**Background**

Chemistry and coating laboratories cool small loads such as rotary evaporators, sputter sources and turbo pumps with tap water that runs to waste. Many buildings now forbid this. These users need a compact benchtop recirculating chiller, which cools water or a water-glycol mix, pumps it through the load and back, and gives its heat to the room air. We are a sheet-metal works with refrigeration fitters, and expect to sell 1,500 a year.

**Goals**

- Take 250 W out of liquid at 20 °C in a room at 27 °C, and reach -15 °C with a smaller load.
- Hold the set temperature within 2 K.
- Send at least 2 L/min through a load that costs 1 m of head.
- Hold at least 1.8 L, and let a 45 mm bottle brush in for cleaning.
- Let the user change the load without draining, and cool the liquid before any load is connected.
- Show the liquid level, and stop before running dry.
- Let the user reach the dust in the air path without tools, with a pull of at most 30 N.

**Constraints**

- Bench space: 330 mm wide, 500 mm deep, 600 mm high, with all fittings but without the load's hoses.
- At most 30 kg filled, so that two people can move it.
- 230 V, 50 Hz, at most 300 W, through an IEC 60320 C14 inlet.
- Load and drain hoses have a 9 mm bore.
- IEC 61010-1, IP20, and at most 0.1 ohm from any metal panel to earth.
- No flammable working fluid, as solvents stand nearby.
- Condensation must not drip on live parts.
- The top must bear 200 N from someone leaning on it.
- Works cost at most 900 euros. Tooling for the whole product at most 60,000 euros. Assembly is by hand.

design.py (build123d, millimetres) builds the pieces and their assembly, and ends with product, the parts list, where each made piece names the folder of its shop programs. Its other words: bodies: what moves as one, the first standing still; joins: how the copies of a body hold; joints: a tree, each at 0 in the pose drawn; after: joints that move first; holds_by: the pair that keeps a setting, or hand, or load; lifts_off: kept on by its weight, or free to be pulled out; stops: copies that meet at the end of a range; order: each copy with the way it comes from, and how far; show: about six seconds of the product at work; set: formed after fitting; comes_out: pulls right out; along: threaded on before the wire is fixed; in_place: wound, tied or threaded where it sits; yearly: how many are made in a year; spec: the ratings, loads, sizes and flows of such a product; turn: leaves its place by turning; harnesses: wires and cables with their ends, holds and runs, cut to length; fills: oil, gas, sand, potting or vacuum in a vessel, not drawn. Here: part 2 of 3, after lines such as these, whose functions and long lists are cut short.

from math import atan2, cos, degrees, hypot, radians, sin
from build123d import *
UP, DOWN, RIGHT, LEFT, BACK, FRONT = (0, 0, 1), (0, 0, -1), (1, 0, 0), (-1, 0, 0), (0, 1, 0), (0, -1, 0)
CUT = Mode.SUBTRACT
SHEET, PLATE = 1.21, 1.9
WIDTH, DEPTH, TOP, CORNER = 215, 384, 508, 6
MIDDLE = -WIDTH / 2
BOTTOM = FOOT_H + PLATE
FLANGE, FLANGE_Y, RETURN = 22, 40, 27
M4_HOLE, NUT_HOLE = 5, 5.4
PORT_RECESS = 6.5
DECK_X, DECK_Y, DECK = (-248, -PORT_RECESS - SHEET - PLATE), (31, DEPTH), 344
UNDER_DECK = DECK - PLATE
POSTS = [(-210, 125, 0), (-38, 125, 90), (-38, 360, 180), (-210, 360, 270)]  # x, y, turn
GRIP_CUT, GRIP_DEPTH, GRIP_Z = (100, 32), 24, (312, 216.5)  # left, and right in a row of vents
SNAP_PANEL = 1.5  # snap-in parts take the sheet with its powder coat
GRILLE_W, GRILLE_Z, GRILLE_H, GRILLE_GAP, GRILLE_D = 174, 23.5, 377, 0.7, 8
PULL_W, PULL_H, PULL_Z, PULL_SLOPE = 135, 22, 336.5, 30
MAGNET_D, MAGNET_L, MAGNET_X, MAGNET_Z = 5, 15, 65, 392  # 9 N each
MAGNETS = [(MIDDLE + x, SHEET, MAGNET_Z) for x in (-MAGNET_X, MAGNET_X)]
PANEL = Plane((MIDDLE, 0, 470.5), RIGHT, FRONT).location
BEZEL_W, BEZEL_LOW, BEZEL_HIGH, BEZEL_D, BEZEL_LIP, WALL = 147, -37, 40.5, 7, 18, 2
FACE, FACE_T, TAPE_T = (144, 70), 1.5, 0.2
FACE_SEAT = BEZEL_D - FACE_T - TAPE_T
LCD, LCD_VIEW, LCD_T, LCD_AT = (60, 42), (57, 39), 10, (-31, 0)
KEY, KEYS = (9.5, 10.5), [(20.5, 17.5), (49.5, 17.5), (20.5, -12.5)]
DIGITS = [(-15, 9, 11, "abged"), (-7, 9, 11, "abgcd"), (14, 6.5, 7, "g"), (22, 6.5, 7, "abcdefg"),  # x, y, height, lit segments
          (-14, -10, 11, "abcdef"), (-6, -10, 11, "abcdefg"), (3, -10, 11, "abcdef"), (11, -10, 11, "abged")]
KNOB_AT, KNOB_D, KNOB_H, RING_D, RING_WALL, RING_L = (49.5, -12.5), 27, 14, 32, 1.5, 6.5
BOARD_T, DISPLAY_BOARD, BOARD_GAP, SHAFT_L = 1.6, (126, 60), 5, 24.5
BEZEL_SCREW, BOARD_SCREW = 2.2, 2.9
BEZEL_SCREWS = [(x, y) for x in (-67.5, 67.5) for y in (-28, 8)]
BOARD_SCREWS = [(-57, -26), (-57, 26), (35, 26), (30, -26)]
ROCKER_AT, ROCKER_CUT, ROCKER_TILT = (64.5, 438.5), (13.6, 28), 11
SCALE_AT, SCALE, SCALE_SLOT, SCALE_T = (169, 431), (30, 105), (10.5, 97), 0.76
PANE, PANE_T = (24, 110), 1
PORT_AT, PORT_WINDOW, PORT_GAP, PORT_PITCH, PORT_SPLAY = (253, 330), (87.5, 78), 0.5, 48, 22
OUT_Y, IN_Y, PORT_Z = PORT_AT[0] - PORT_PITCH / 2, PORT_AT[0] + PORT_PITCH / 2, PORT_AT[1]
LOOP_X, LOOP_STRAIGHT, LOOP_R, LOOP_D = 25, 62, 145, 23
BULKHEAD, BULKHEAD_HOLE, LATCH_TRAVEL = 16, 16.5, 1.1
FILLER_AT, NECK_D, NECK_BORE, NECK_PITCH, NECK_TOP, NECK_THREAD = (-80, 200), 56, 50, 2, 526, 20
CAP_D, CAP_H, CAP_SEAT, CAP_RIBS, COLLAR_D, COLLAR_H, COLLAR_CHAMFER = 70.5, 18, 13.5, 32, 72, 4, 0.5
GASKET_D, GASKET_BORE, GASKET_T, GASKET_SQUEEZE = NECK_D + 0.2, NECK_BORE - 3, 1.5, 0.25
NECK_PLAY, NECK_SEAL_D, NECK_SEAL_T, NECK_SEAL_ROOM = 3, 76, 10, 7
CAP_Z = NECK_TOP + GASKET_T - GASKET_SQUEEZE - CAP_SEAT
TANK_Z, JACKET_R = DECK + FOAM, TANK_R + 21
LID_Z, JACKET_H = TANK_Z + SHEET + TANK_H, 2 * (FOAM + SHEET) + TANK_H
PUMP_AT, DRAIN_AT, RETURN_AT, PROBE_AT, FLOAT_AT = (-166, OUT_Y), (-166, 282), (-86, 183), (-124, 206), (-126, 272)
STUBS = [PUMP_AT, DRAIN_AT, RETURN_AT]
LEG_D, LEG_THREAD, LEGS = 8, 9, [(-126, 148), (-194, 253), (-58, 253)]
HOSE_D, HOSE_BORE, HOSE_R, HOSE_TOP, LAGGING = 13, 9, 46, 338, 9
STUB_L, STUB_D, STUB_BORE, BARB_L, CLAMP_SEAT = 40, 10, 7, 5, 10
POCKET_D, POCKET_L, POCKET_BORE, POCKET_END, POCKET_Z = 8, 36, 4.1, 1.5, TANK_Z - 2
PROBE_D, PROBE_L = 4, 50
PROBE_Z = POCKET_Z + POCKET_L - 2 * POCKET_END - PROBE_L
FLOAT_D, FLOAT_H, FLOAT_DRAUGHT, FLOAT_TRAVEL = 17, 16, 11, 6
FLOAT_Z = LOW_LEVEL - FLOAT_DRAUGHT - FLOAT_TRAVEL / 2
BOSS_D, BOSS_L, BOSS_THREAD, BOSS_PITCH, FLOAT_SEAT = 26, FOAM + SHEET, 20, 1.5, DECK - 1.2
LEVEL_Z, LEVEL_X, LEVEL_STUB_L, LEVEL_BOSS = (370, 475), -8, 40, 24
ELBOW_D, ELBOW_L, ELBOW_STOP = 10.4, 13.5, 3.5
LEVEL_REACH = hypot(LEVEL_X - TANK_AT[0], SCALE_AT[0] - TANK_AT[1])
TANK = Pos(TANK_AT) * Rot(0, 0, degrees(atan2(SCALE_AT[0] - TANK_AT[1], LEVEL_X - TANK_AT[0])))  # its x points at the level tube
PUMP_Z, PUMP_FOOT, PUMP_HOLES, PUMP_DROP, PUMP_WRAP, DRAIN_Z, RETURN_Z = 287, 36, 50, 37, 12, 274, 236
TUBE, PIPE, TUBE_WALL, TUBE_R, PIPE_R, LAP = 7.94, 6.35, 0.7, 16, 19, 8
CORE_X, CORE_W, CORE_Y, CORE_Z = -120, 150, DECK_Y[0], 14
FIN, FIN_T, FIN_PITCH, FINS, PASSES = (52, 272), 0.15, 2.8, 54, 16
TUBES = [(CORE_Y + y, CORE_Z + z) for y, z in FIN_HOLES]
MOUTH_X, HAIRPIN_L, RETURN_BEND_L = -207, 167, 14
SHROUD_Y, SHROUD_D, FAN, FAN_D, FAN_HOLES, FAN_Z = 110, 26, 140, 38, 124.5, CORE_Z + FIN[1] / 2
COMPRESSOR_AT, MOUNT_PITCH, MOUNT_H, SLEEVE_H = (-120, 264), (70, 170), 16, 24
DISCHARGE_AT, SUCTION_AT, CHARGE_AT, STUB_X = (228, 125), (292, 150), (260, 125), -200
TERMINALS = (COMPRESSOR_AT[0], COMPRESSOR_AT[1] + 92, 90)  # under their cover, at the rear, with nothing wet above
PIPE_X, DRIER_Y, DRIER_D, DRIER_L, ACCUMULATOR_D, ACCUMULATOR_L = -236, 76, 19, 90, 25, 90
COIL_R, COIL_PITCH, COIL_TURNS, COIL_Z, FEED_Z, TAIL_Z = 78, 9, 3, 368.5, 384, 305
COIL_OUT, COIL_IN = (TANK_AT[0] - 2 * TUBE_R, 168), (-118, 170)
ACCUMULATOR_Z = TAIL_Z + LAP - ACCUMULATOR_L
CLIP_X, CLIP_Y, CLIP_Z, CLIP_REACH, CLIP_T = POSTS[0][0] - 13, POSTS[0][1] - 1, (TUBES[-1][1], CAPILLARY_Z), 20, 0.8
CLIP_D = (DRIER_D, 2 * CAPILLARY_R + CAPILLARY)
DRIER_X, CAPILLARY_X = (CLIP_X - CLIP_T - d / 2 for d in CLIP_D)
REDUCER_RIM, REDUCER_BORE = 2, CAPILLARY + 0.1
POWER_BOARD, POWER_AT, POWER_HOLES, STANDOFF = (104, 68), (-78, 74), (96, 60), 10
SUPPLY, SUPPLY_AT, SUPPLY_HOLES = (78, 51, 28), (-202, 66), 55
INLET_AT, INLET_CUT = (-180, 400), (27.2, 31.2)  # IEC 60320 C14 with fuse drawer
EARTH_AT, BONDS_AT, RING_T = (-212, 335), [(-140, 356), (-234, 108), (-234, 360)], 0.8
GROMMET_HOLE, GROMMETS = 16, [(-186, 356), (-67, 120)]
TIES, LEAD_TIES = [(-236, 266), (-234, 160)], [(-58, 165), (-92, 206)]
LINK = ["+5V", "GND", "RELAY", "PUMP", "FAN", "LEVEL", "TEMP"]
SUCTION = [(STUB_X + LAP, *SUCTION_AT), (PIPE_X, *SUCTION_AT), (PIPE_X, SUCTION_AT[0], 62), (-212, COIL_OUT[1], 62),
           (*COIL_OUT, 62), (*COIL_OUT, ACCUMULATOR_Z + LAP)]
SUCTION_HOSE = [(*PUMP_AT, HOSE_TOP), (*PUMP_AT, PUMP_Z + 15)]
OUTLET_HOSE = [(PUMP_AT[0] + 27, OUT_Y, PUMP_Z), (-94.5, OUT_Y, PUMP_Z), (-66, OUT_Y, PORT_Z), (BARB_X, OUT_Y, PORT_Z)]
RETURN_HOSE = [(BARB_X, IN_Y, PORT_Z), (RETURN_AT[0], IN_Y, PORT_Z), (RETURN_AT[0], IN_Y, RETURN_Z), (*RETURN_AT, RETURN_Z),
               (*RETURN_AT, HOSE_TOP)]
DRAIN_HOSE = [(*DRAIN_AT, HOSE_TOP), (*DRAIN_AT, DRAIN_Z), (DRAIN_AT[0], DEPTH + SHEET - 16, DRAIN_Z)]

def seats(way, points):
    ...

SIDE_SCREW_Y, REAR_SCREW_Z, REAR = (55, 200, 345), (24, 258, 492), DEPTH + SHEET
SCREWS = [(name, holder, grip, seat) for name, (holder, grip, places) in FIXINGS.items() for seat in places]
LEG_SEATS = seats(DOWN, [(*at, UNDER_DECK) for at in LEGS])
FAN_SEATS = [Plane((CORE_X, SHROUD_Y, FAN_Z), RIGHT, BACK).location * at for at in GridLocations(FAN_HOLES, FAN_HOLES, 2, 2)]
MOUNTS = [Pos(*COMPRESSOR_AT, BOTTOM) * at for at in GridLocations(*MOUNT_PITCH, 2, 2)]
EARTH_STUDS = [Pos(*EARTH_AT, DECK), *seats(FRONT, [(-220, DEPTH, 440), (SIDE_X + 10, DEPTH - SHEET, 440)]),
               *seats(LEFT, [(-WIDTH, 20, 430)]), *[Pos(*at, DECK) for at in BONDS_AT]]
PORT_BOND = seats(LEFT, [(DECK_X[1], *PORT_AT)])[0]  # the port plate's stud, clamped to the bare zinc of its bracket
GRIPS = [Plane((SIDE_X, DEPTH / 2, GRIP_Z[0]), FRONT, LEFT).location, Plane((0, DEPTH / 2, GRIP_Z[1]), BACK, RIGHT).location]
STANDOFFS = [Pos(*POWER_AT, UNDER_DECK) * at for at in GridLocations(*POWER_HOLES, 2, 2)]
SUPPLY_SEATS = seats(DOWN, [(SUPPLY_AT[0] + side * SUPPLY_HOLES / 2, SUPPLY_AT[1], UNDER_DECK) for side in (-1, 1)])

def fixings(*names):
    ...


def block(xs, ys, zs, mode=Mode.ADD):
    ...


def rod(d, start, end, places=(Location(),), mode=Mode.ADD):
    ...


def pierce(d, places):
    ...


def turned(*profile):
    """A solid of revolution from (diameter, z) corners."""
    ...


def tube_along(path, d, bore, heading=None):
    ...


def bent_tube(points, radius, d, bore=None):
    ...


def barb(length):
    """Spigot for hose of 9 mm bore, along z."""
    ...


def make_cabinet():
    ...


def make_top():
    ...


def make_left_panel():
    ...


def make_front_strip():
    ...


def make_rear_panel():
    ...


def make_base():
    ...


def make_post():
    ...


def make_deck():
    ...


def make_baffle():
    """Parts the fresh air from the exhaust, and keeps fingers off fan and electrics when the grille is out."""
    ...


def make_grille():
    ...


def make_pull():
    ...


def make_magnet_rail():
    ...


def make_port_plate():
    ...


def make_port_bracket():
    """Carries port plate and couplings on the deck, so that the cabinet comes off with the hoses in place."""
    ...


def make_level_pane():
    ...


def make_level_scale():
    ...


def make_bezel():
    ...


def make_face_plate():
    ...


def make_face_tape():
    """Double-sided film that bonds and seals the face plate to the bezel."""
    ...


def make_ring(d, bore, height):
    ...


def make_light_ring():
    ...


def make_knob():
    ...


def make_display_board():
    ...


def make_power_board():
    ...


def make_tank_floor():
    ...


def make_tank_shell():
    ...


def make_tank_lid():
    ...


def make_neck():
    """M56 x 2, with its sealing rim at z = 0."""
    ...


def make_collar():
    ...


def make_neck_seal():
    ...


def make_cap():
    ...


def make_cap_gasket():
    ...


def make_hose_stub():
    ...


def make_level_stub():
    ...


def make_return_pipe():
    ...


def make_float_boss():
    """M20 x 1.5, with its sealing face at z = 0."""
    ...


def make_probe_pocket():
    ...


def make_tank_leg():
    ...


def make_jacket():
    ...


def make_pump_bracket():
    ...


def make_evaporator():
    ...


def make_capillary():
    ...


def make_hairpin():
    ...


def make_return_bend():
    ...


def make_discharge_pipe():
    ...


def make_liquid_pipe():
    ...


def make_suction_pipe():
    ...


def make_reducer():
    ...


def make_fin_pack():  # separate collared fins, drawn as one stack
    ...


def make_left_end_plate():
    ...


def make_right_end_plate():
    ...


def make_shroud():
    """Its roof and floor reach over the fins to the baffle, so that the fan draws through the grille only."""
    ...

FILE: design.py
# Bought units

def make_compressor():
    cx, cy, cz = *COMPRESSOR_AT, BOTTOM + MOUNT_H
    stubs = seats(LEFT, [(0, y - cy, z - cz) for y, z in (DISCHARGE_AT, SUCTION_AT, CHARGE_AT)])
    with BuildPart() as part:
        with BuildSketch(Plane.XY.offset(3)):
            SlotOverall(158, 136, rotation=90)
        extrude(amount=160)
        fillet(part.edges().group_by(Axis.Z)[-1], 48)
        fillet(part.edges().group_by(Axis.Z)[0], 30)
        with BuildSketch(Plane.XY.offset(80)):
            SlotOverall(162, 140, rotation=90)
        extrude(amount=8)
        with BuildSketch():
            RectangleRounded(MOUNT_PITCH[0] + 30, MOUNT_PITCH[1] + 30, 15)
            with GridLocations(*MOUNT_PITCH, 2, 2):
                Circle(8, mode=CUT)
        extrude(amount=3)
        block((-24, 24), (70, 102), (TERMINALS[2] - cz, TERMINALS[2] - cz + 42))
        rod(8.2, 40, cx - STUB_X, stubs)
        rod(6.5, cx - STUB_X - 10, cx - STUB_X, stubs, CUT)
    return part.part


def make_mount():
    return turned((9, 0), (26, 0), (26, MOUNT_H), (16, MOUNT_H), (16, MOUNT_H + 3), (21, MOUNT_H + 3), (18, SLEEVE_H), (9, SLEEVE_H))


def make_drier():
    end = DRIER_L
    return turned((6.5, 0), (8, 0), (8, 9), (DRIER_D, 18), (DRIER_D, end - 18), (4, end - 7), (4, end),
                  (REDUCER_BORE, end), (REDUCER_BORE, end - 7.5), (17.6, end - 18.5), (17.6, 18.5), (6.5, 9.5))


def accumulator_skin():
    return [(8, 0), (8, 9), (ACCUMULATOR_D, 18), (ACCUMULATOR_D, ACCUMULATOR_L - 18), (9.6, ACCUMULATOR_L - 9), (9.6, ACCUMULATOR_L)]


def make_accumulator():
    end, bore = ACCUMULATOR_L, ACCUMULATOR_D - 1.6
    return turned((6.5, 0), *accumulator_skin(), (8.1, end), (8.1, end - 9.5), (bore, end - 18.5), (bore, 18.5), (6.5, 9.5))


def make_accumulator_wrap():
    d, top = ACCUMULATOR_D + 2 * LAGGING, UNDER_DECK - ACCUMULATOR_Z
    return turned(*accumulator_skin(), (TUBE, ACCUMULATOR_L), (TUBE, top), (TUBE + 2 * LAGGING, top),
                  (TUBE + 2 * LAGGING, ACCUMULATOR_L), (d, ACCUMULATOR_L - 12), (d, 12), (PIPE + 2 * LAGGING, 0))


def make_pipe_clip(d):
    foot = d / 2 + CLIP_T
    with BuildPart() as part:
        rod(2 * foot, -7.5, 7.5, seats(BACK, [(0, 0, 0)]))
        block((foot - CLIP_T, foot), (-7.5, 7.5), (0, CLIP_REACH + 6))
        rod(d, -7.5, 7.5, seats(BACK, [(0, 0, 0)]), CUT)
        pierce(M4_HOLE, seats(RIGHT, [(foot, 0, CLIP_REACH)]))
    return part.part


def make_charging_valve():
    return turned((0, -LAP), (PIPE, -LAP), (PIPE, 22), (11, 22), (11, 38), (0, 38))


def make_suction_sleeve():
    return bent_tube([(STUB_X - 2, *SUCTION_AT), *SUCTION[1:-1], (*COIL_OUT, ACCUMULATOR_Z)], PIPE_R, PIPE + 2 * LAGGING, PIPE)


def make_fan_frame():
    with BuildPart() as part:
        with BuildSketch():
            RectangleRounded(FAN, FAN, 7)
            Circle(FAN / 2 - 3, mode=CUT)
            with GridLocations(FAN_HOLES, FAN_HOLES, 2, 2):
                Circle(2.25, mode=CUT)
        extrude(amount=FAN_D)
        with BuildSketch(Plane.XY.offset(FAN_D)):
            Circle(26)
            Rectangle(FAN - 2, 6)
            Rectangle(6, FAN - 2)
        extrude(amount=-4)
        rod(8, 10, FAN_D)
    return part.part


def make_fan_rotor():
    with BuildPart() as part:
        rod(52, 3, FAN_D - 5)
        with Locations((0, 0, 17)), PolarLocations(41, 7):
            Box(44, 32, 1.6, rotation=(40, 0, 0))
        rod(8.1, 10, FAN_D, mode=CUT)
    return part.part


def make_pump():
    outlet = seats(RIGHT, [(0, 0, 0)])
    with BuildPart() as part:
        add(turned((0, -52), (40, -52), (40, -12), (46, -12), (46, 12), (0, 12)))
        add(barb(30))
        add(outlet[0] * barb(42))
        block((-31, 31), (-PUMP_FOOT, 3 - PUMP_FOOT), (-PUMP_DROP - 9, 9 - PUMP_DROP))
        block((-10, 10), (-PUMP_FOOT, 0), (-PUMP_DROP - 9, 9 - PUMP_DROP))
        pierce(4.5, seats(FRONT, [(side * PUMP_HOLES / 2, -PUMP_FOOT, -PUMP_DROP) for side in (-1, 1)]))
        rod(36, -5, 5, mode=CUT)
        rod(7, 0, 42, [Location(), *outlet], CUT)
    return part.part


def bulkhead():
    """Threaded shank and hose barb behind a panel, and the hexagon before it."""
    with BuildPart() as part:
        with BuildSketch():
            RegularPolygon(11, 6, major_radius=False)
        extrude(amount=5)
        rod(BULKHEAD, -12, 0)
        add(barb(31), rotation=(180, 0, 0))
    return part.part


def make_coupling():
    with BuildPart() as part:
        add(bulkhead())
        add(turned((0, 5), (19, 5), (19, 17), (17, 19), (0, 19)))
        block((-7.5, 7.5), (0, 14), (6, 9))
        block((-7.05, 7.05), (-8.2, 12), (14.95, 16.05), CUT)
        rod(11.1, 3, 19, mode=CUT)
        rod(6.4, -31, 3, mode=CUT)
    return part.part


def make_latch():
    with BuildPart() as part:
        block((-7, 7), (-7, 13), (15, 16))
        block((-7, 7), (12, 13), (9, 16))
        fillet(part.edges().filter_by(Axis.X).group_by(Axis.Y)[-1].sort_by(Axis.Z)[-1], 0.9)
        rod(11.8, 14, 17, [Pos(0, LATCH_TRAVEL)], CUT)
    return part.part


def make_elbow():
    reach = PORT_RECESS + LOOP_X
    leg = seats(FRONT, [(0, 0, reach)])
    with BuildPart() as part:
        add(turned((6.4, 3), (10, 3), (11, 5), (11, 14.9), (9.4, 14.9), (9.4, 16.1), (11, 16.1), (11, 19), (16.5, 19),
                   (16.5, 22), (14, 23.5), (6.4, 23.5)))
        add(bent_tube([(0, 0, 23), (0, 0, reach), (0, -9.5, reach)], 6.5, 12, 6.4))
        add(leg[0] * Pos(0, 0, 11) * barb(20))
        rod(15, 9.5, 11.5, leg)
        rod(6.4, 9.5, 31, leg, CUT)
    return part.part


def make_loop(d, bore):
    """The bypass hangs from both elbows: straight, a wide arc, and a half circle at the bottom."""
    way = Vector(sin(radians(PORT_SPLAY)), -cos(radians(PORT_SPLAY)))
    port = Vector(PORT_PITCH / 2, 0)
    with BuildLine() as path:
        leg = Line(port + way * 16, port + way * LOOP_STRAIGHT)
        widest = JernArc(leg @ 1, way, LOOP_R, -PORT_SPLAY) @ 1
        mirror(about=Plane.YZ)
        JernArc(widest, (0, -1), widest.X, -180)
    return tube_along(path.wire(), d, bore)


def make_hose(points):
    return bent_tube(points, HOSE_R, HOSE_D, HOSE_BORE)


def make_sleeve(points):
    return bent_tube([(x, y, UNDER_DECK if z == HOSE_TOP else z) for x, y, z in points], HOSE_R, HOSE_D + 2 * LAGGING, HOSE_D)


def make_pump_wrap():
    d, half, sleeve = 46 + 2 * PUMP_WRAP, 12 + PUMP_WRAP, HOSE_D + 2 * LAGGING
    with BuildPart() as part:
        add(turned((46, -12), (40, -12), (40, -half), (d, -half), (d, half), (sleeve, half), (sleeve, 15), (HOSE_BORE, 15),
                   (HOSE_BORE, 12), (46, 12)))
        for bore, start in ((HOSE_BORE, 20), (sleeve, 27)):
            rod(bore, start, d / 2 + 1, seats(RIGHT, [(0, 0, 0)]), CUT)
    return part.part


def make_float_wrap():
    d, depth = BOSS_D + 2 * LAGGING, DECK - FLOAT_SEAT + 7
    return turned((BOSS_D, 0), (d, 0), (d, -depth - LAGGING), (5, -depth - LAGGING), (5, -depth), (BOSS_D, -depth))


def make_level_tube():
    return make_ring(PIPE, 4.75, LEVEL_Z[1] - LEVEL_Z[0] - 2 * ELBOW_STOP)


def make_level_elbow():
    legs = [Location(), *seats(LEFT, [(0, 0, 0)])]
    with BuildPart() as part:
        rod(ELBOW_D, -5.5, ELBOW_L)
        rod(ELBOW_D - 0.4, 0, ELBOW_L, legs[1:])
        rod(PIPE, ELBOW_STOP, ELBOW_L, legs, CUT)
        rod(4.5, -2.5, ELBOW_L, legs[:1], CUT)
        rod(4, 0, ELBOW_L, legs[1:], CUT)
    return part.part


def make_clamp(bore):
    with BuildPart() as part:
        rod(bore + 1, -3, 3)
        block((0, bore / 2 + 2), (-2, 2), (-3, 3))
        rod(bore - 0.5, -3, 3, mode=CUT)
    return part.part


def make_drain_valve():
    with BuildPart() as part:
        add(bulkhead())
        block((-9, 9), (-9, 9), (5, 25))
        add(barb(42))
        rod(6.4, -31, 42, mode=CUT)
        rod(12, -7, 9, seats(BACK, [(0, 0, 15)]), CUT)
    return part.part


def make_drain_plug():
    with BuildPart() as part:
        rod(11.95, -7, 12)
        block((-12, 12), (-2.5, 2.5), (12, 19))
        rod(6.4, -7, 7, seats(RIGHT, [(0, 0, 0)]), CUT)
    return part.part


def make_float_stem():
    """Screws in from below, float and all; its sealing face is z = 0."""
    low = FLOAT_Z - FLOAT_SEAT
    high = low + FLOAT_H + FLOAT_TRAVEL
    with BuildPart() as part:
        add(turned((0, -2), (BOSS_D, -2), (BOSS_D, 0), (BOSS_THREAD, 0), (BOSS_THREAD, 14), (7, 14), (7, low - 2), (11, low - 2),
                   (11, low), (7, low), (7, high), (11, high), (11, high + 2), (0, high + 2)))
        with BuildSketch():
            RegularPolygon(11, 6, major_radius=False)
        extrude(amount=-7)
    return part.part


def make_snap_in(cut, flange, depth):
    """A body that snaps into a panel cut-out; the panel's face is z = 0."""
    with BuildPart() as part:
        with BuildSketch():
            RectangleRounded(*flange, 1.5)
        extrude(amount=2)
        with BuildSketch():
            Rectangle(cut[0] - 0.3, cut[1] - 0.3)
        extrude(amount=-depth)
        with BuildSketch(Plane.YZ):
            with Locations((0, -SNAP_PANEL - 4)):
                Trapezoid(cut[1] + 1.2, 8, 84, rotation=180)
        extrude(amount=3, both=True)
    return part.part


def make_grip():
    with BuildPart() as part:
        add(make_snap_in(GRIP_CUT, (GRIP_CUT[0] + 10, GRIP_CUT[1] + 10), GRIP_DEPTH))
        with BuildSketch(Plane.XY.offset(2)):
            RectangleRounded(GRIP_CUT[0] - 6, GRIP_CUT[1] - 6, 4)
        extrude(amount=-GRIP_DEPTH, mode=CUT)
    return part.part


def make_seam_seal():
    """Sticks under the left panel's edge, and is squeezed from 10 to 7 wide against the top's flange."""
    with BuildPart() as part:
        block((-WIDTH - 7, 0.3 - WIDTH), (RETURN + 1.5, DEPTH), (TOP - SHEET - 6, TOP - SHEET))
    return part.part


def make_switch():
    with BuildPart() as part:
        add(make_snap_in(ROCKER_CUT, (18, 33.5), 18))
        with BuildSketch(Plane.XY.offset(2)):
            RectangleRounded(15.5, 30, 3)
            RectangleRounded(13, 27.5, 2, mode=CUT)
        extrude(amount=3)
    return part.part


def make_rocker():
    rise = 12 * sin(radians(ROCKER_TILT)) / cos(radians(ROCKER_TILT))
    with BuildPart() as part:
        with BuildSketch(Plane.YZ):
            Polygon((0, 0), (12, rise), (12, 7.5), (-12, 7.5), (-12, rise), align=None)
        extrude(amount=6, both=True)
        fillet(part.edges().group_by(Axis.Z)[-1] + part.edges().filter_by(Axis.Z), 2)
    return part.part


def make_inlet():
    with BuildPart() as part:
        add(make_snap_in(INLET_CUT, (30.5, 34.5), 20))
        with BuildSketch(Plane.XY.offset(2)) as mouth:
            with Locations((0, 5)):
                Rectangle(24.4, 16.4)
            chamfer(mouth.vertices().group_by(Axis.Y)[-1], 4.5)
        extrude(amount=-17, mode=CUT)
        with Locations((-7, 3, -8), (7, 3, -8), (0, 7, -8)):
            Box(2, 4, 15)
        block((-11, 11), (-14, -6), (2, 3))
    return part.part


def make_encoder():
    with BuildPart() as part:
        block((-6, 6), (-6, 6), (0, 4.5))
        rod(7, 4.5, 11.5)
        rod(6.05, 4, 11.5, mode=CUT)
    return part.part


def make_encoder_shaft():
    with BuildPart() as part:
        rod(6, 4, SHAFT_L - 12)
        rod(5, 4, SHAFT_L)
        with BuildSketch(Plane.XY.offset(SHAFT_L)):
            Polygon(*[Vector(2.75 if k % 2 else 3, 0).rotate(Axis.Z, 10 * k) for k in range(36)], align=None)
        extrude(amount=-10)
        block((-3, 3), (-0.5, 0.5), (SHAFT_L - 11, SHAFT_L), CUT)
    return part.part


def make_pad(size, radius, height):
    with BuildPart() as part:
        with BuildSketch():
            RectangleRounded(*size, radius)
        extrude(amount=height)
    return part.part


def make_display_light():
    spots = dict(a=(0, 2), b=(1, 1), c=(1, -1), d=(0, -2), e=(-1, -1), f=(-1, 1), g=(0, 0))
    with BuildPart() as part:
        block((2 - LCD[0] / 2, LCD[0] / 2 - 2), (2 - LCD[1] / 2, LCD[1] / 2 - 2), (LCD_T - 2, LCD_T - 0.4))
        for x, y, height, lit in DIGITS:
            for i, k in map(spots.get, lit):
                with Locations((x + i * height / 4.4, y + k * height / 4, LCD_T - 0.4)):
                    Box(*((1, 0.42 * height) if i else (0.3 * height, 1)), 1)
    return part.part


def make_display():
    with BuildPart() as part:
        add(make_pad(LCD, 0.5, LCD_T))
        add(make_display_light(), mode=CUT)
    return part.part


def make_supply():
    length, width, height = SUPPLY
    with BuildPart() as part:
        block((-length / 2, length / 2), (-width / 2, width / 2), (0, height))
        block((length / 2, length / 2 + 13), (-20, 20), (4, 18))
        rod(3, 0, 5, [Pos(side * SUPPLY_HOLES / 2, 0) for side in (-1, 1)], CUT)
    return part.part


def make_grommet():
    return turned((12, -PLATE - 2), (20, -PLATE - 2), (20, -PLATE), (GROMMET_HOLE, -PLATE),
                  (GROMMET_HOLE, 0), (20, 0), (20, 2), (12, 2))


def make_tie_mount():
    with BuildPart() as part:
        add(make_pad((13, 13), 1, 4))
        block((-7, 7), (-2, 2), (1.2, 2.8), CUT)
    return part.part


def make_foot():
    return turned((4.5, -3), (24, -3), (21, 3), (10, 3), (10, 0), (4.5, 0))


def make_screw(d, length, head, height, key):
    with BuildPart() as part:
        rod(head, 0, height)
        fillet(part.edges().sort_by(Axis.Z)[-1], 0.4 if height >= d else 0.8 * height)
        rod(d, -length, 0)
        with BuildSketch(Plane.XY.offset(height)):
            RegularPolygon(key / 2, 6, major_radius=False)
        extrude(amount=-0.6 * height, mode=CUT)
    return part.part


def make_nut(d, flats, height):
    with BuildPart() as part:
        with BuildSketch():
            RegularPolygon(flats / 2, 6, major_radius=False)
            Circle(d / 2, mode=CUT)
        extrude(amount=height)
    return part.part


def make_clinch_nut():
    return turned((4, -0.9), (NUT_HOLE, -0.9), (NUT_HOLE, 0), (7.9, 0), (7.9, 2), (4, 2))


def make_pin(d, length):
    return turned((0, 0), (d, 0), (d, length), (0, length))


# Places

def between_tubes(k, x, way):
    a, b = Vector(x, *TUBES[k]), Vector(x, *TUBES[k + 1])
    return Plane((a + b) / 2, way, Vector(way).cross(b - a)).location


def hose_ends(points):
    ends = [(Vector(points[i]), (Vector(points[k]) - Vector(points[i])).normalized()) for i, k in ((0, 1), (-1, -2))]
    return [Plane(end + way * 5, z_dir=way).location for end, way in ends]


def on_side(y, z, x=0):
    return Plane((x, y, z), BACK, RIGHT).location


FLIP = Rot(180, 0, 0)
GRILLE = Pos(MIDDLE, 0, GRILLE_Z)
GRILLE_PIVOT, GRILLE_TILT = (MIDDLE, 2 * SHEET, GRILLE_Z + 2 * SHEET), 13
PORTS = [on_side(y, PORT_Z, -PORT_RECESS) * Rot(0, 0, turn) for y, turn in ((OUT_Y, -PORT_SPLAY), (IN_Y, PORT_SPLAY))]
VALVE = Plane((DRAIN_AT[0], REAR, DRAIN_Z), LEFT, BACK).location
FLOOR_TOP = TANK_Z + SHEET
HOSES = {"Suction hose": SUCTION_HOSE, "Outlet hose": OUTLET_HOSE, "Return hose": RETURN_HOSE, "Drain hose": DRAIN_HOSE}

if __name__ == "__main__":
    screw, small_screw, fan_screw = make_screw(4, 8, 7.6, 2.2, 2.5), make_screw(3, 6, 5.7, 1.65, 2), make_screw(4, 45, 7, 4, 3)
    board_screw, bezel_screw = make_screw(BOARD_SCREW, 9.5, 5.5, 2.4, 1.4), make_screw(BEZEL_SCREW, 6, 4.2, 1.8, 1)
    clinch_nut, post = make_clinch_nut(), make_post()
    hairpin, return_bend, clamp = make_hairpin(), make_return_bend(), make_clamp(HOSE_D)
    assembly = Compound(children=[
        Location() * make_base(),  # Base-1
        Location() * make_cabinet(),  # Cabinet-1
        Location() * make_top(),  # Top-1
        Location() * make_left_panel(),  # Left panel-1
        Location() * make_front_strip(),  # Front strip-1
        Location() * make_rear_panel(),  # Rear panel-1
        Location() * make_deck(),  # Deck-1
        Location() * make_baffle(),  # Baffle-1
        *[Pos(x, y, BOTTOM) * Rot(0, 0, turn) * post for x, y, turn in POSTS],  # Post
        *[seat * make_foot() for seat in fixings("feet")],  # Foot
        GRILLE * make_grille(),  # Grille-1
        GRILLE * Pos(0, SHEET, PULL_Z) * make_pull(),  # Pull-1
        Location() * make_magnet_rail(),  # Magnet rail-1
        *[at * make_pin(MAGNET_D, MAGNET_L) for at in seats(BACK, MAGNETS)],  # Magnet
        on_side(*PORT_AT, -PORT_RECESS) * make_port_plate(),  # Port plate-1
        Location() * make_port_bracket(),  # Port bracket-1
        *[at * make_grip() for at in GRIPS],  # Grip
        Location() * make_seam_seal(),  # Seam seal-1
        on_side(*SCALE_AT, -SHEET - PANE_T) * make_level_pane(),  # Level pane-1
        on_side(*SCALE_AT) * make_level_scale(),  # Level scale-1
        on_side(*ROCKER_AT) * make_switch(),  # Mains switch-1
        on_side(*ROCKER_AT, 2) * Rot(-ROCKER_TILT, 0, 0) * make_rocker(),  # Rocker-1
        PANEL * make_bezel(),  # Bezel-1
        PANEL * Pos(0, 0, FACE_SEAT) * make_face_tape(),  # Face tape-1
        PANEL * Pos(0, 0, FACE_SEAT + TAPE_T) * make_face_plate(),  # Face plate-1
        PANEL * Pos(*KNOB_AT, BEZEL_D) * FLIP * make_light_ring(),  # Light ring-1
        PANEL * Pos(*KNOB_AT, SHAFT_L - BOARD_GAP - KNOB_H + WALL) * make_knob(),  # Knob-1
        PANEL * Pos(0, 0, -BOARD_GAP - BOARD_T) * make_display_board(),  # Display board-1
        PANEL * Pos(*LCD_AT, -BOARD_GAP) * make_display(),  # Display-1
        PANEL * Pos(*LCD_AT, -BOARD_GAP) * make_display_light(),  # Display light-1
        *[PANEL * Pos(*at, -BOARD_GAP) * make_pad(KEY, 1, BOARD_GAP + FACE_SEAT + TAPE_T) for at in KEYS],  # Touch key
        PANEL * Pos(*KNOB_AT, -BOARD_GAP) * make_encoder(),  # Encoder-1
        PANEL * Pos(*KNOB_AT, -BOARD_GAP) * make_encoder_shaft(),  # Encoder shaft-1
        *[PANEL * Pos(*at, -BOARD_GAP - BOARD_T) * FLIP * board_screw for at in BOARD_SCREWS],  # Tapping screw
        *[PANEL * Pos(*at, -SHEET) * FLIP * bezel_screw for at in BEZEL_SCREWS],  # Bezel screw
        TANK * Pos(0, 0, TANK_Z) * make_tank_floor(),  # Tank floor-1
        TANK * Pos(0, 0, FLOOR_TOP) * make_tank_shell(),  # Tank shell-1
        TANK * Pos(0, 0, LID_Z) * make_tank_lid(),  # Tank lid-1
        Pos(*FILLER_AT, NECK_TOP) * make_neck(),  # Neck-1
        Pos(*FILLER_AT, TOP) * make_collar(),  # Collar-1
        Pos(*FILLER_AT, TOP - SHEET - NECK_SEAL_ROOM) * make_neck_seal(),  # Neck seal-1
        Pos(*FILLER_AT, CAP_Z) * make_cap(),  # Cap-1
        Pos(*FILLER_AT, NECK_TOP - GASKET_SQUEEZE) * make_cap_gasket(),  # Cap gasket-1
        *[Pos(*at, FLOOR_TOP - STUB_L) * FLIP * make_hose_stub() for at in STUBS],  # Hose stub
        *[TANK * at * make_level_stub() for at in seats(LEFT, [(LEVEL_REACH - ELBOW_STOP, 0, z) for z in LEVEL_Z])],  # Level stub
        Pos(*RETURN_AT, FLOOR_TOP) * make_return_pipe(),  # Return pipe-1
        Pos(*PROBE_AT, POCKET_Z) * FLIP * make_probe_pocket(),  # Probe pocket-1
        *[Pos(*at, DECK) * make_tank_leg() for at in LEGS],  # Tank leg
        TANK * Pos(0, 0, DECK) * make_jacket(),  # Jacket-1
        Pos(*PROBE_AT, PROBE_Z) * make_pin(PROBE_D, PROBE_L),  # Probe-1
        Pos(*FLOAT_AT, DECK) * FLIP * make_float_boss(),  # Float boss-1
        Pos(*FLOAT_AT, FLOAT_SEAT) * make_float_stem(),  # Float switch-1
        Pos(*FLOAT_AT, FLOAT_Z) * make_ring(FLOAT_D, 7.6, FLOAT_H),  # Float-1
        Pos(*FLOAT_AT, FLOAT_SEAT) * make_ring(BOSS_D, BOSS_THREAD, 1.5),  # Float seal-1
        Pos(*FLOAT_AT, DECK) * make_float_wrap(),  # Float wrap-1
        Location() * make_pump_bracket(),  # Pump bracket-1
        Pos(*PUMP_AT, PUMP_Z) * make_pump(),  # Pump-1
        Location() * make_hose(SUCTION_HOSE),  # Suction hose-1
        Location() * make_hose(OUTLET_HOSE),  # Outlet hose-1
        Location() * make_hose(RETURN_HOSE),  # Return hose-1
        Location() * make_hose(DRAIN_HOSE),  # Drain hose-1
        Location() * make_sleeve(SUCTION_HOSE),  # Suction hose sleeve-1
        Location() * make_sleeve(OUTLET_HOSE),  # Outlet hose sleeve-1
        Location() * make_sleeve(RETURN_HOSE),  # Return hose sleeve-1
        Location() * make_sleeve(DRAIN_HOSE),  # Drain hose sleeve-1
        Pos(*PUMP_AT, PUMP_Z) * make_pump_wrap(),  # Pump wrap-1
        *[at * clamp for points in HOSES.values() for at in hose_ends(points)],  # Hose clamp
        *[port * seats(FRONT, [(0, -22, PORT_RECESS + LOOP_X)])[0] * clamp for port in PORTS],  # Hose clamp
        TANK * Pos(LEVEL_REACH, 0, LEVEL_Z[0] + ELBOW_STOP) * make_level_tube(),  # Level tube-1
        *[TANK * Pos(LEVEL_REACH, 0, z) * turn * make_level_elbow() for z, turn in zip(LEVEL_Z, (Location(), FLIP))],  # Level elbow
        *[port * make_coupling() for port in PORTS],  # Coupling
        *[port * make_latch() for port in PORTS],  # Coupling latch
        *[port * make_elbow() for port in PORTS],  # Elbow
        *[port * Pos(0, 0, -SHEET - PLATE - 5) * make_nut(BULKHEAD, 19, 5) for port in PORTS],  # Bulkhead nut
        VALVE * Pos(0, 0, -SHEET - 5) * make_nut(BULKHEAD, 19, 5),  # Bulkhead nut-3
        on_side(*PORT_AT, LOOP_X) * make_loop(HOSE_D, HOSE_BORE),  # Bypass hose-1
        on_side(*PORT_AT, LOOP_X) * make_loop(LOOP_D, HOSE_D),  # Bypass sleeve-1
        VALVE * make_drain_valve(),  # Drain valve-1
        Pos(DRAIN_AT[0], REAR + 15, DRAIN_Z) * make_drain_plug(),  # Drain handle-1
        on_side(CORE_Y, CORE_Z, CORE_X - ((FINS - 1) * FIN_PITCH + FIN_T) / 2) * make_fin_pack(),  # Fin pack-1
        Location() * make_left_end_plate(),  # Left end plate-1
        Location() * make_right_end_plate(),  # Right end plate-1
        *[between_tubes(k, MOUTH_X, RIGHT) * hairpin for k in range(0, PASSES, 2)],  # Hairpin
        *[between_tubes(k, MOUTH_X + LAP, LEFT) * return_bend for k in range(1, PASSES - 1, 2)],  # Return bend
        Location() * make_shroud(),  # Shroud-1
        Plane((CORE_X, SHROUD_Y, FAN_Z), RIGHT, BACK).location * make_fan_frame(),  # Fan-1
        Plane((CORE_X, SHROUD_Y, FAN_Z), RIGHT, BACK).location * make_fan_rotor(),  # Fan rotor-1
        *[seat * Pos(0, 0, FAN_D) * fan_screw for seat in FAN_SEATS],  # Fan screw, thread lock
        Pos(*COMPRESSOR_AT, BOTTOM + MOUNT_H) * make_compressor(),  # Compressor-1
        *[at * make_mount() for at in MOUNTS],  # Rubber mount
        *[at * make_ring(9, 6.6, SLEEVE_H) for at in MOUNTS],  # Mount sleeve
        *[at * Pos(0, 0, -PLATE) * make_pin(6, 38) for at in MOUNTS],  # Mount stud
        *[at * Pos(0, 0, SLEEVE_H) * make_ring(18, 6.4, 1.6) for at in MOUNTS],  # Mount washer
        *[at * Pos(0, 0, SLEEVE_H + 1.6) * make_nut(6, 10, 7) for at in MOUNTS],  # Mount nut
        Location() * make_discharge_pipe(),  # Discharge pipe-1
        Location() * make_liquid_pipe(),  # Liquid pipe-1
        seats(BACK, [(DRIER_X, DRIER_Y, TUBES[-1][1])])[0] * make_drier(),  # Drier-1
        Location() * make_capillary(),  # Capillary-1
        Pos(DRIER_X, CLIP_Y, CLIP_Z[0]) * make_pipe_clip(CLIP_D[0]),  # Drier clip-1
        Pos(CAPILLARY_X, CLIP_Y, CLIP_Z[1]) * make_pipe_clip(CLIP_D[1]),  # Coil clip-1
        Pos(*COIL_IN, TAIL_Z + LAP) * make_reducer(),  # Reducer-1
        Location() * make_evaporator(),  # Evaporator-1
        Pos(*COIL_OUT, ACCUMULATOR_Z) * make_accumulator(),  # Accumulator-1
        Pos(*COIL_OUT, ACCUMULATOR_Z) * make_accumulator_wrap(),  # Accumulator wrap-1
        Location() * make_suction_pipe(),  # Suction pipe-1
        Location() * make_suction_sleeve(),  # Suction sleeve-1
        Pos(*COIL_IN, TAIL_Z - REDUCER_RIM) * make_ring(26, 7.7, UNDER_DECK - TAIL_Z + REDUCER_RIM),  # Inlet sleeve-1
        seats(LEFT, [(STUB_X, *CHARGE_AT)])[0] * make_charging_valve(),  # Charging valve-1
        Pos(*SUPPLY_AT, DECK) * make_supply(),  # Power supply-1
        Pos(*POWER_AT, UNDER_DECK + STANDOFF) * make_power_board(),  # Power board-1
        *[at * make_ring(4.2, 3, STANDOFF) for at in STANDOFFS],  # Standoff
        *[at * Pos(0, 0, STANDOFF + BOARD_T) * small_screw for at in STANDOFFS],  # Small screw, thread lock
        *[seat * small_screw for seat in SUPPLY_SEATS],  # Small screw, thread lock
        Plane((INLET_AT[0], REAR, INLET_AT[1]), LEFT, BACK).location * make_inlet(),  # Mains inlet-1
        *[at * Pos(0, 0, -t) * make_pin(4, 12) for at, t in zip(EARTH_STUDS, [PLATE] + 3 * [SHEET] + 3 * [PLATE])],  # Earth stud
        PORT_BOND * Pos(0, 0, -PLATE - SHEET) * make_pin(4, 12),  # Earth stud-8
        *[at * make_ring(8, 4.3, 0.8) for at in EARTH_STUDS],  # Earth washer
        PORT_BOND * make_ring(8, 4.3, 0.8),  # Earth washer-8
        *[at * Pos(0, 0, 0.8 + RING_T) * make_nut(4, 7, 3.2) for at in EARTH_STUDS],  # Earth nut
        PORT_BOND * Pos(0, 0, 0.8) * make_nut(4, 7, 3.2),  # Earth nut-8
        *[Pos(*at, DECK) * make_grommet() for at in GROMMETS],  # Grommet
        *[Pos(*at, DECK) * make_tie_mount() for at in TIES],  # Tie mount
        *[Pos(*at, UNDER_DECK) * Rot(180, 0, turn) * make_tie_mount() for at, turn in zip(LEAD_TIES, (0, 90))],  # Tie mount
        *[seat * screw for seat in fixings("") + LEG_SEATS],  # Screw, thread lock
        *[seat * Pos(0, 0, -grip) * FLIP * clinch_nut for _, _, grip, seat in SCREWS],  # Clinch nut
        *[seat * Pos(0, 0, -SHEET) * FLIP * clinch_nut for seat in FAN_SEATS],  # Clinch nut
    ])


def copies(name, count, first=1):
    return [f"{name}-{n}" for n in range(first, first + count)]


def screws(*names):
    return [f"Screw, thread lock-{n}" for n, (name, *_) in enumerate(SCREWS, 1) if name.startswith(names)]


def nuts(*names):
    return [screw.replace("Screw, thread lock", "Clinch nut") for screw in screws(*names)]


def put(names, way, travel=60, **more):
    return {"put": [names] if isinstance(names, str) else names, "from": way, "travel": travel, **more}


def group(name, first, *steps):
    return {"group": name, "steps": [{"put": [first]}, *steps]}


def joined(how, piece, *others):
    return [[other, piece, how] for other in others]


def made(material, finish, *names):
    return {name: {"folder": name.lower().replace(" ", "_"), "material": material, "finish": finish} for name in names}


def bought(name, material, finish, **more):
    return {"bought": name, "material": material, "finish": finish, **more}


def thread(male, d, pitch, start, end, x=0):
    return {"male": male, "d": d, "pitch": pitch, "from": [x, 0, start], "to": [x, 0, end]}


WHITE, DARK, BLACK, STEEL = "#f2f1f5 paint", "#383b46 paint", "black plastic", "stainless steel 304"
FAN_NUTS = copies("Clinch nut", 4, len(SCREWS) + 1)
DECK_STUDS, DECK_WASHERS, DECK_NUTS = ([f"Earth {name}-{n}" for n in (1, 5, 6, 7)] for name in ("stud", "washer", "nut"))
SWITCH = bought("sealed snap-in rocker switch 250 V 16 A", "PA6 V0", BLACK)
ENCODER = bought("rotary encoder EC11, 20 detents, 6 mm split knurled shaft", "zinc", "zinc")
AXIAL_FAN = bought("axial fan 140 x 38, 24 V 9 W, 2800 rpm", "PBT-GF30 V0", BLACK)
FLOAT_SWITCH = bought("reed float switch M20 x 1.5 for mounting from outside, 10 W", "PP", "white plastic")
DRAIN_COCK = bought("panel drain cock with 9 mm barbs", "acetal (POM)", "white plastic")
COUPLING = "panel quick coupling with shut-off valve and sprung latch, 1/4 inch flow, 9 mm barb"
DISPLAY = "segment LCD module 60 x 42 with LED backlight, I2C, 5 V 0.2 W"
UNLATCHED = {"latch 1": LATCH_TRAVEL, "latch 2": LATCH_TRAVEL}
BULKHEAD_THREAD = [thread(True, BULKHEAD, 1.5, 0, -12)]


def end(copy, by, at, out, **more):
    return {"on": copy, "by": by, "at": at, "out": out, **more}


def plug(ref, **more):
    return {"board": "Power board-1", "ref": ref, **more}


def breakout(at, along):
    return {"at": at, "along": along}


def through(grommet):
    return [[*GROMMETS[grommet], DECK + dz] for dz in (-10, 10)]


def on_post(z):
    return {"tie": "Post-4", "at": [POSTS[3][0] - 6, POSTS[3][1] + 7, z], "along": UP}


def ring(stud, out, **more):
    washer = Plane(EARTH_STUDS[stud - 1]).offset(0.8)
    return end(f"Earth stud-{stud}", "ring M4", washer.origin, out, row=washer.z_dir, **more)


def terminal(y, pins):
    x, z = SUPPLY_AT[0] + SUPPLY[0] / 2 + 13, DECK + 12
    return end("Power supply-1", "ferrule", [x, SUPPLY_AT[1] + y + 3.8 * (len(pins) - 1), z], RIGHT,
               pins={pin: [x, SUPPLY_AT[1] + y + 7.6 * k, z] for k, pin in enumerate(pins)})


LIVE, NEUTRAL, EARTH = (f"0.75 mm2 {colour}" for colour in ("brown", "blue", "green-yellow"))
INLET_BACK = Vector(INLET_AT[0], REAR - 20, INLET_AT[1])
LEADS = [("pump", "J5", ("+24V", "PUMP_N"), "AWG22", 0.45), ("fan", "J6", ("+24V", "FAN_N"), "AWG24", 0.4),
         ("probe", "J7", ("RTD", "GND"), "AWG26", 0.01), ("float", "J8", ("LEVEL", "GND"), "AWG26", 0.01)]

HARNESSES = [
    {"name": "Mains", "after": screws("deck")[0],
     "ends": {"inlet": end("Mains inlet-1", "spade 4.8", INLET_BACK, FRONT, after="@rear",
                           pins={"L": INLET_BACK + (7, 0, 0), "N": INLET_BACK + (-7, 0, 0), "E": INLET_BACK + (0, 0, 7)}),
              "switch": end("Mains switch-1", "spade 6.3", [-18, *ROCKER_AT], LEFT, row=UP, pitch=10, after="@cabinet"),
              "earth": ring(1, FRONT), "cabinet": ring(4, BACK, after="@cabinet"), "rear bond": ring(5, LEFT), "front bond": ring(6, RIGHT),
              "motor": end("Compressor-1", "spade 6.3", TERMINALS, DOWN, row=RIGHT, pitch=9),
              "supply": terminal(-15.2, "LNE"), "in": plug("J1", keyed="white housing"),
              "to supply": plug("J2", keyed="blue housing"), "to motor": plug("J3", keyed="red housing")},
     "holds": {"rear": {"tie": "Tie mount-1", "at": [*TIES[0], DECK + 10], "along": FRONT},
               "side": {"tie": "Tie mount-2", "at": [*TIES[1], DECK + 10], "along": FRONT},
               "earths": breakout([-231, 295, 358], FRONT), "low": on_post(130), "high": on_post(270),
               "riser": breakout([*GROMMETS[0], DECK + 20], UP),
               "fork": breakout([-180, 98, 400], RIGHT), "fan out": breakout([-135, 76, 410], RIGHT)},
     "runs": [["inlet", 98, "earths", 31, "rear", 110, "side", 105, "fork", 55, "fan out", 120, "switch"],
              ["earth", 41, "earths"], ["cabinet", 100, [-215, 70, 420], "fork"], ["front bond", 75, "fork"],
              ["motor", 145, [-150, 358, 60], [-200, 362, 75], "low", 142, "high", 105, *through(0), "riser", 90, [-200, 330, 378], "earths"],
              ["rear bond", 60, [-168, 356, 374], "riser"], ["fork", 105, [-136, 58, 385], "supply"],
              ["fan out", 40, "in"], ["fan out", 46, "to supply"], ["fan out", 45, "to motor"]],
     "wires": [["L_FUSED", "inlet.L", "switch.1", LIVE, 1.6], ["AC_L", "switch.2", "in.2", LIVE, 1.6],
               ["AC_N", "inlet.N", "in.1", NEUTRAL, 1.6], ["AC_L", "to supply.2", "supply.L", LIVE, 0.3],
               ["AC_N", "to supply.1", "supply.N", NEUTRAL, 0.3], ["AC_COMP", "to motor.2", "motor.1", LIVE, 1.3],
               ["AC_N", "to motor.1", "motor.2", NEUTRAL, 1.3],
               ["PE", "inlet.E", "earth.1", EARTH], ["PE", "rear bond.1", "motor.3", EARTH],
               ["PE", "front bond.1", "cabinet.1", EARTH], ["PE", "front bond.1", "supply.E", EARTH]]},
    {"name": "Panel earths", "after": screws("deck")[0],
     "ends": {"deck": ring(7, FRONT), "panel": ring(2, DOWN, after="@rear"), "left": ring(3, DOWN, after="@side")},
     "runs": [["deck", 140, [-226, 335, 385], "panel"], ["deck", 150, [-242, 330, 390], "left"]],
     "wires": [["PE", "deck.1", pin, EARTH] for pin in ("panel.1", "left.1")]},
    {"name": "24 V", "after": screws("deck")[0], "ends": {"supply": terminal(7.6, "21"), "board": plug("J4", keyed="red housing")},
     "runs": [{"via": ["supply", 120, [-134, 66, 385], [-120, 42, 392], "board"], "cover": "sleeve"}],
     "wires": [["VIN", "supply.1", "board.1", "AWG22 600 V red", 1], ["GND", "supply.2", "board.2", "AWG22 600 V black", 1]]},
    {"name": "Leads", "after": screws("deck")[0],
     "ends": {"pump": end("Pump-1", "lead", [PUMP_AT[0] + 20, PUMP_AT[1], PUMP_Z - 40], RIGHT),
              "fan": end("Fan-1", "lead", [CORE_X + 45, SHROUD_Y + 20, FAN_Z + FAN / 2], UP),
              "probe": end("Probe-1", "lead", [*PROBE_AT, PROBE_Z], DOWN),
              "float": end("Float switch-1", "lead", [*FLOAT_AT, FLOAT_SEAT - 7], DOWN),
              **{ref: plug(ref) for _, ref, *_ in LEADS}},
     "holds": {"under": {"tie": "Tie mount-3", "at": [*LEAD_TIES[0], UNDER_DECK - 8], "along": FRONT},
               "middle": {"tie": "Tie mount-4", "at": [*LEAD_TIES[1], UNDER_DECK - 8], "along": RIGHT},
               "over": breakout([*GROMMETS[1], DECK + 24], UP)},
     "runs": [["pump", 130, [-122, 208, 265], [-114, 206, 315], "middle"], ["fan", 140, [-60, 172, 300], "under"],
              ["probe", 42, "middle"], ["float", 105, [*FLOAT_AT, 322], [-118, 235, 320], "middle"],
              ["middle", 70, [-64, 200, 334], "under", 87, *through(1), "over"],
              ["over", 32, "J5"], ["over", 40, "J6"], ["over", 75, "J7"], ["over", 60, "J8"]],
     "wires": [[net, f"{unit}.{n}", f"{ref}.{n}", f"{size} {colour}", amps] for unit, ref, nets, size, amps in LEADS
               for n, (net, colour) in enumerate(zip(nets, ("red", "black")), 1)]},
    {"name": "Display", "after": "@cabinet", "ends": {"power": plug("J9"), "display": {"board": "Display board-1", "ref": "J1"}},
     "runs": [{"via": ["power", 140, [-70, 45, 440], "display"], "cover": "sleeve"}],
     "wires": [[net, f"power.{n}", f"display.{n}", f"AWG26 {colour}", 0.1] for n, (net, colour) in
               enumerate(zip(LINK, ("red", "black", "orange", "yellow", "white", "grey", "violet")), 1)]},
]

product = {
    "name": "Benchtop recirculating chiller",
    "yearly": 1500,
    "pieces": {
        **made("steel DC01", WHITE, "Cabinet", "Top", "Rear panel", "Grille", "Pull", "Magnet rail", "Port plate"),
        **made("steel DC01", DARK, "Left panel", "Front strip"),
        **made("steel DC01", "black paint", "Baffle"),
        **made("galvanised steel DX51D", "zinc steel", "Base", "Deck", "Post", "Pump bracket", "Left end plate",
               "Right end plate", "Shroud", "Port bracket"),
        **made(STEEL, "stainless steel", "Tank floor", "Tank shell", "Tank lid", "Hose stub", "Level stub", "Return pipe",
               "Probe pocket", "Tank leg", "Evaporator"),
        **made("copper", "copper", "Return bend", "Discharge pipe", "Liquid pipe", "Suction pipe", "Capillary"),
        **made("brass C360", "brass", "Reducer"),
        **made("aluminium 1050-H14", "aluminium", "Fin pack"),
        **made("aluminium 5052-H32", "aluminium", "Level scale"),
        **made("ABS V0", "#555866 plastic", "Bezel"),
        **made("ABS", "#8590aa plastic", "Knob"),
        **made("acrylic", "clear", "Face plate", "Level pane"),
        **made("PET", BLACK, "Face tape"),
        **made("acrylic", "#22d53a plastic", "Light ring"),
        **made("silicone", "white rubber", "Cap gasket"),
        **made("foam", "black foam", "Jacket", "Neck seal"),
        **made("FR4", "green", "Power board"),
        **made("FR4", "black", "Display board"),
        "Hairpin": {"folder": "hairpin", "material": "copper", "finish": "copper", "set": True},
        "Float boss": {"folder": "float_boss", "material": STEEL, "finish": "stainless steel",
                       "threads": [thread(False, BOSS_THREAD, BOSS_PITCH, 0, -BOSS_L)]},
        "Neck": {"folder": "neck", "material": STEEL, "finish": "stainless steel",
                 "threads": [thread(True, NECK_D, NECK_PITCH, 0, -NECK_THREAD)]},
        "Collar": {"folder": "collar", "material": STEEL, "finish": "polished stainless steel",
                   "threads": [thread(False, NECK_D, NECK_PITCH, 0, COLLAR_H)]},
        "Cap": {"folder": "cap", "material": "PP", "finish": "#505052 plastic",
                "threads": [thread(False, NECK_D, NECK_PITCH, 0, CAP_SEAT - 3)]},
        "Compressor": bought("hermetic piston compressor R134a 230 V 180 W, with start relay and thermal overload",
                             "steel", "black paint", grams=7200),
        "Rubber mount": bought("compressor grommet 26 x 24", "rubber NR", "black rubber"),
        "Mount sleeve": bought("spacer sleeve 9 x 6.6 x 24", "steel", "zinc steel"),
        "Mount stud": {"bought": "STUD M6x38"},
        "Mount washer": bought("large washer 6.4 x 18 x 1.6", "steel", "zinc steel"),
        "Mount nut": {"bought": "ISO7040 M6"},
        "Drier": bought("spun copper filter drier 15 g, 1/4 inch to capillary", "copper", "copper"),
        "Accumulator": bought("spun copper suction accumulator 25 x 90 with baffle, standpipe and oil hole", "copper", "copper"),
        "Drier clip": bought("plastic-dipped steel P-clip 19 x 15", "steel", "zinc steel", flexible=True),
        "Coil clip": bought("plastic-dipped steel P-clip 22 x 15", "steel", "zinc steel", flexible=True),
        "Charging valve": bought("refrigerant access valve with cap and 1/4 inch copper tail", "copper", "copper"),
        "Suction sleeve": bought("closed-cell pipe insulation 6 x 9", "foam", "black foam", flexible=True),
        "Inlet sleeve": bought("closed-cell pipe insulation 8 x 9", "foam", "black foam", flexible=True),
        "Fan": AXIAL_FAN, "Fan rotor": AXIAL_FAN,
        "Pump": bought("brushless magnetic-drive pump 24 V 10 W, 8 L/min, 2.7 m head", "PPS-GF40", BLACK, grams=240),
        **{name: bought("silicone hose 9 x 13", "silicone", "white rubber", flexible=True) for name in (*HOSES, "Bypass hose")},
        **{f"{name} sleeve": bought("closed-cell pipe insulation 13 x 9", "foam", "black foam", flexible=True) for name in HOSES},
        "Bypass sleeve": bought("closed-cell pipe insulation 13 x 5", "foam", "#2a2a2c foam", flexible=True),
        **{f"{name} wrap": bought("self-adhesive closed-cell insulating tape 50 x 3, in layers", "foam", "black foam", flexible=True)
           for name in ("Pump", "Float", "Accumulator")},
        "Seam seal": bought("self-adhesive closed-cell EPDM strip 10 x 6", "foam", "black foam"),
        "Grip": bought("snap-in pocket handle for a cut-out of 100 x 32", "PA6-GF30", BLACK),
        "Level tube": bought("clear FEP tube 6.35 x 4.75", "FEP", "clear"),
        "Level elbow": bought("push-in elbow for 1/4 inch tube, with steel collets and EPDM O-rings", "acetal (POM)", BLACK),
        "Hose clamp": bought("ear hose clip 13", STEEL, "stainless steel", flexible=True),
        "Coupling": bought(COUPLING, "acetal (POM)", "white plastic", threads=BULKHEAD_THREAD),
        "Coupling latch": bought(COUPLING, STEEL, "stainless steel"),
        "Elbow": bought("quick coupling elbow with shut-off valve and EPDM O-ring, 9 mm barb", "acetal (POM)", "white plastic"),
        "Bulkhead nut": bought("panel nut M16 x 1.5", "brass", "nickel", threads=[thread(False, BULKHEAD, 1.5, 0, 5)]),
        "Drain valve": {**DRAIN_COCK, "threads": BULKHEAD_THREAD}, "Drain handle": DRAIN_COCK,
        "Probe": bought("PT100 temperature sensor 4 x 50 with leads", STEEL, "stainless steel"),
        "Float switch": {**FLOAT_SWITCH, "threads": [thread(True, BOSS_THREAD, BOSS_PITCH, 0, 14)]}, "Float": FLOAT_SWITCH,
        "Float seal": bought("flat gasket 20 x 26 x 1.5", "silicone", "white rubber"),
        "Mains switch": SWITCH, "Rocker": SWITCH,
        "Mains inlet": bought("snap-in mains inlet IEC 60320 C14 with fuse T4A 250 V", "PA6 V0", BLACK),
        "Power supply": bought("enclosed power supply 230 V to 24 V 25 W", "aluminium", "aluminium", grams=200,
                               threads=[thread(False, 3, 0.5, 0, 5, side * SUPPLY_HOLES / 2) for side in (-1, 1)]),
        "Display": bought(DISPLAY, "PC", BLACK), "Display light": bought(DISPLAY, "PC", "#d5f3ff plastic"),
        "Touch key": bought("conductive foam touch pad, 14 high", "foam", "black foam"),  # drawn squeezed by a quarter
        "Encoder": ENCODER, "Encoder shaft": ENCODER,
        "Magnet": {"bought": "MAGNET 5x15"},
        "Foot": bought("rubber foot 24 x 6 with steel washer, for M4", "rubber NBR", "black rubber"),
        "Grommet": bought("cable grommet 16 x 12", "rubber EPDM", "black rubber"),
        "Tie mount": bought("self-adhesive cable tie mount 13 x 13", "PA6", "white plastic"),
        # Machine screws come with a locking patch on the thread
        "Screw, thread lock": {"bought": "ISO7380 M4x8"},
        "Small screw, thread lock": {"bought": "ISO7380 M3x6"},
        "Fan screw, thread lock": {"bought": "ISO4762 M4x45"},
        "Tapping screw": {"bought": "TAPPING 2.9x9.5"},
        "Bezel screw": {"bought": "TAPPING 2.2x6"},
        "Clinch nut": {"bought": "CLINCH M4"},
        "Standoff": {"bought": "STANDOFF M3x10"},
        "Earth stud": {"bought": "STUD M4x12"},
        "Earth washer": bought("toothed lock washer M4", "steel", "zinc steel"),
        # The ring terminal lies between washer and nut; the port plate's stud has none
        "Earth nut": {"bought": "ISO4032 M4"},
    },
    "bodies": {
        "frame": ["Base-1"], "knob": ["Knob-1", "Encoder shaft-1"], "rocker": ["Rocker-1"],
        "cap": ["Cap-1", "Cap gasket-1"], "latch 1": ["Coupling latch-1"], "latch 2": ["Coupling latch-2"],
        "bypass": [*copies("Elbow", 2), "Bypass hose-1", "Bypass sleeve-1", *copies("Hose clamp", 2, 9)],
        "grille": ["Grille-1", "Pull-1"], "rotor": ["Fan rotor-1"], "drain": ["Drain handle-1"], "float": ["Float-1"],
    },
    "joins": [
        *[[f"Clinch nut-{n}", holder, "press"] for n, (_, holder, *_) in enumerate(SCREWS, 1)],
        *joined("press", "Shroud-1", *FAN_NUTS),
        *joined("press", "Base-1", *copies("Mount stud", 4)),
        *joined("press", "Deck-1", *DECK_STUDS, *copies("Standoff", 4)),
        *[[f"Earth stud-{n}", panel, "press"] for n, panel in enumerate(("Rear panel-1", "Left panel-1", "Cabinet-1"), 2)],
        ["Earth stud-8", "Port plate-1", "press"],
        *joined("snap", "Deck-1", *copies("Grommet", 2)), *joined("glue", "Deck-1", *copies("Tie mount", 4)),
        # TIG seams; those that show are ground flush
        *joined("weld", "Cabinet-1", "Top-1", "Magnet rail-1"),
        ["Front strip-1", "Left panel-1", "weld"], ["Pull-1", "Grille-1", "weld"], ["Neck-1", "Tank lid-1", "weld"],
        # The legs are welded in a jig that takes the floor by its holes
        *joined("weld", "Tank floor-1", "Tank shell-1", "Probe pocket-1", "Float boss-1", "Evaporator-1",
                *copies("Hose stub", 3), *copies("Tank leg", 3)),
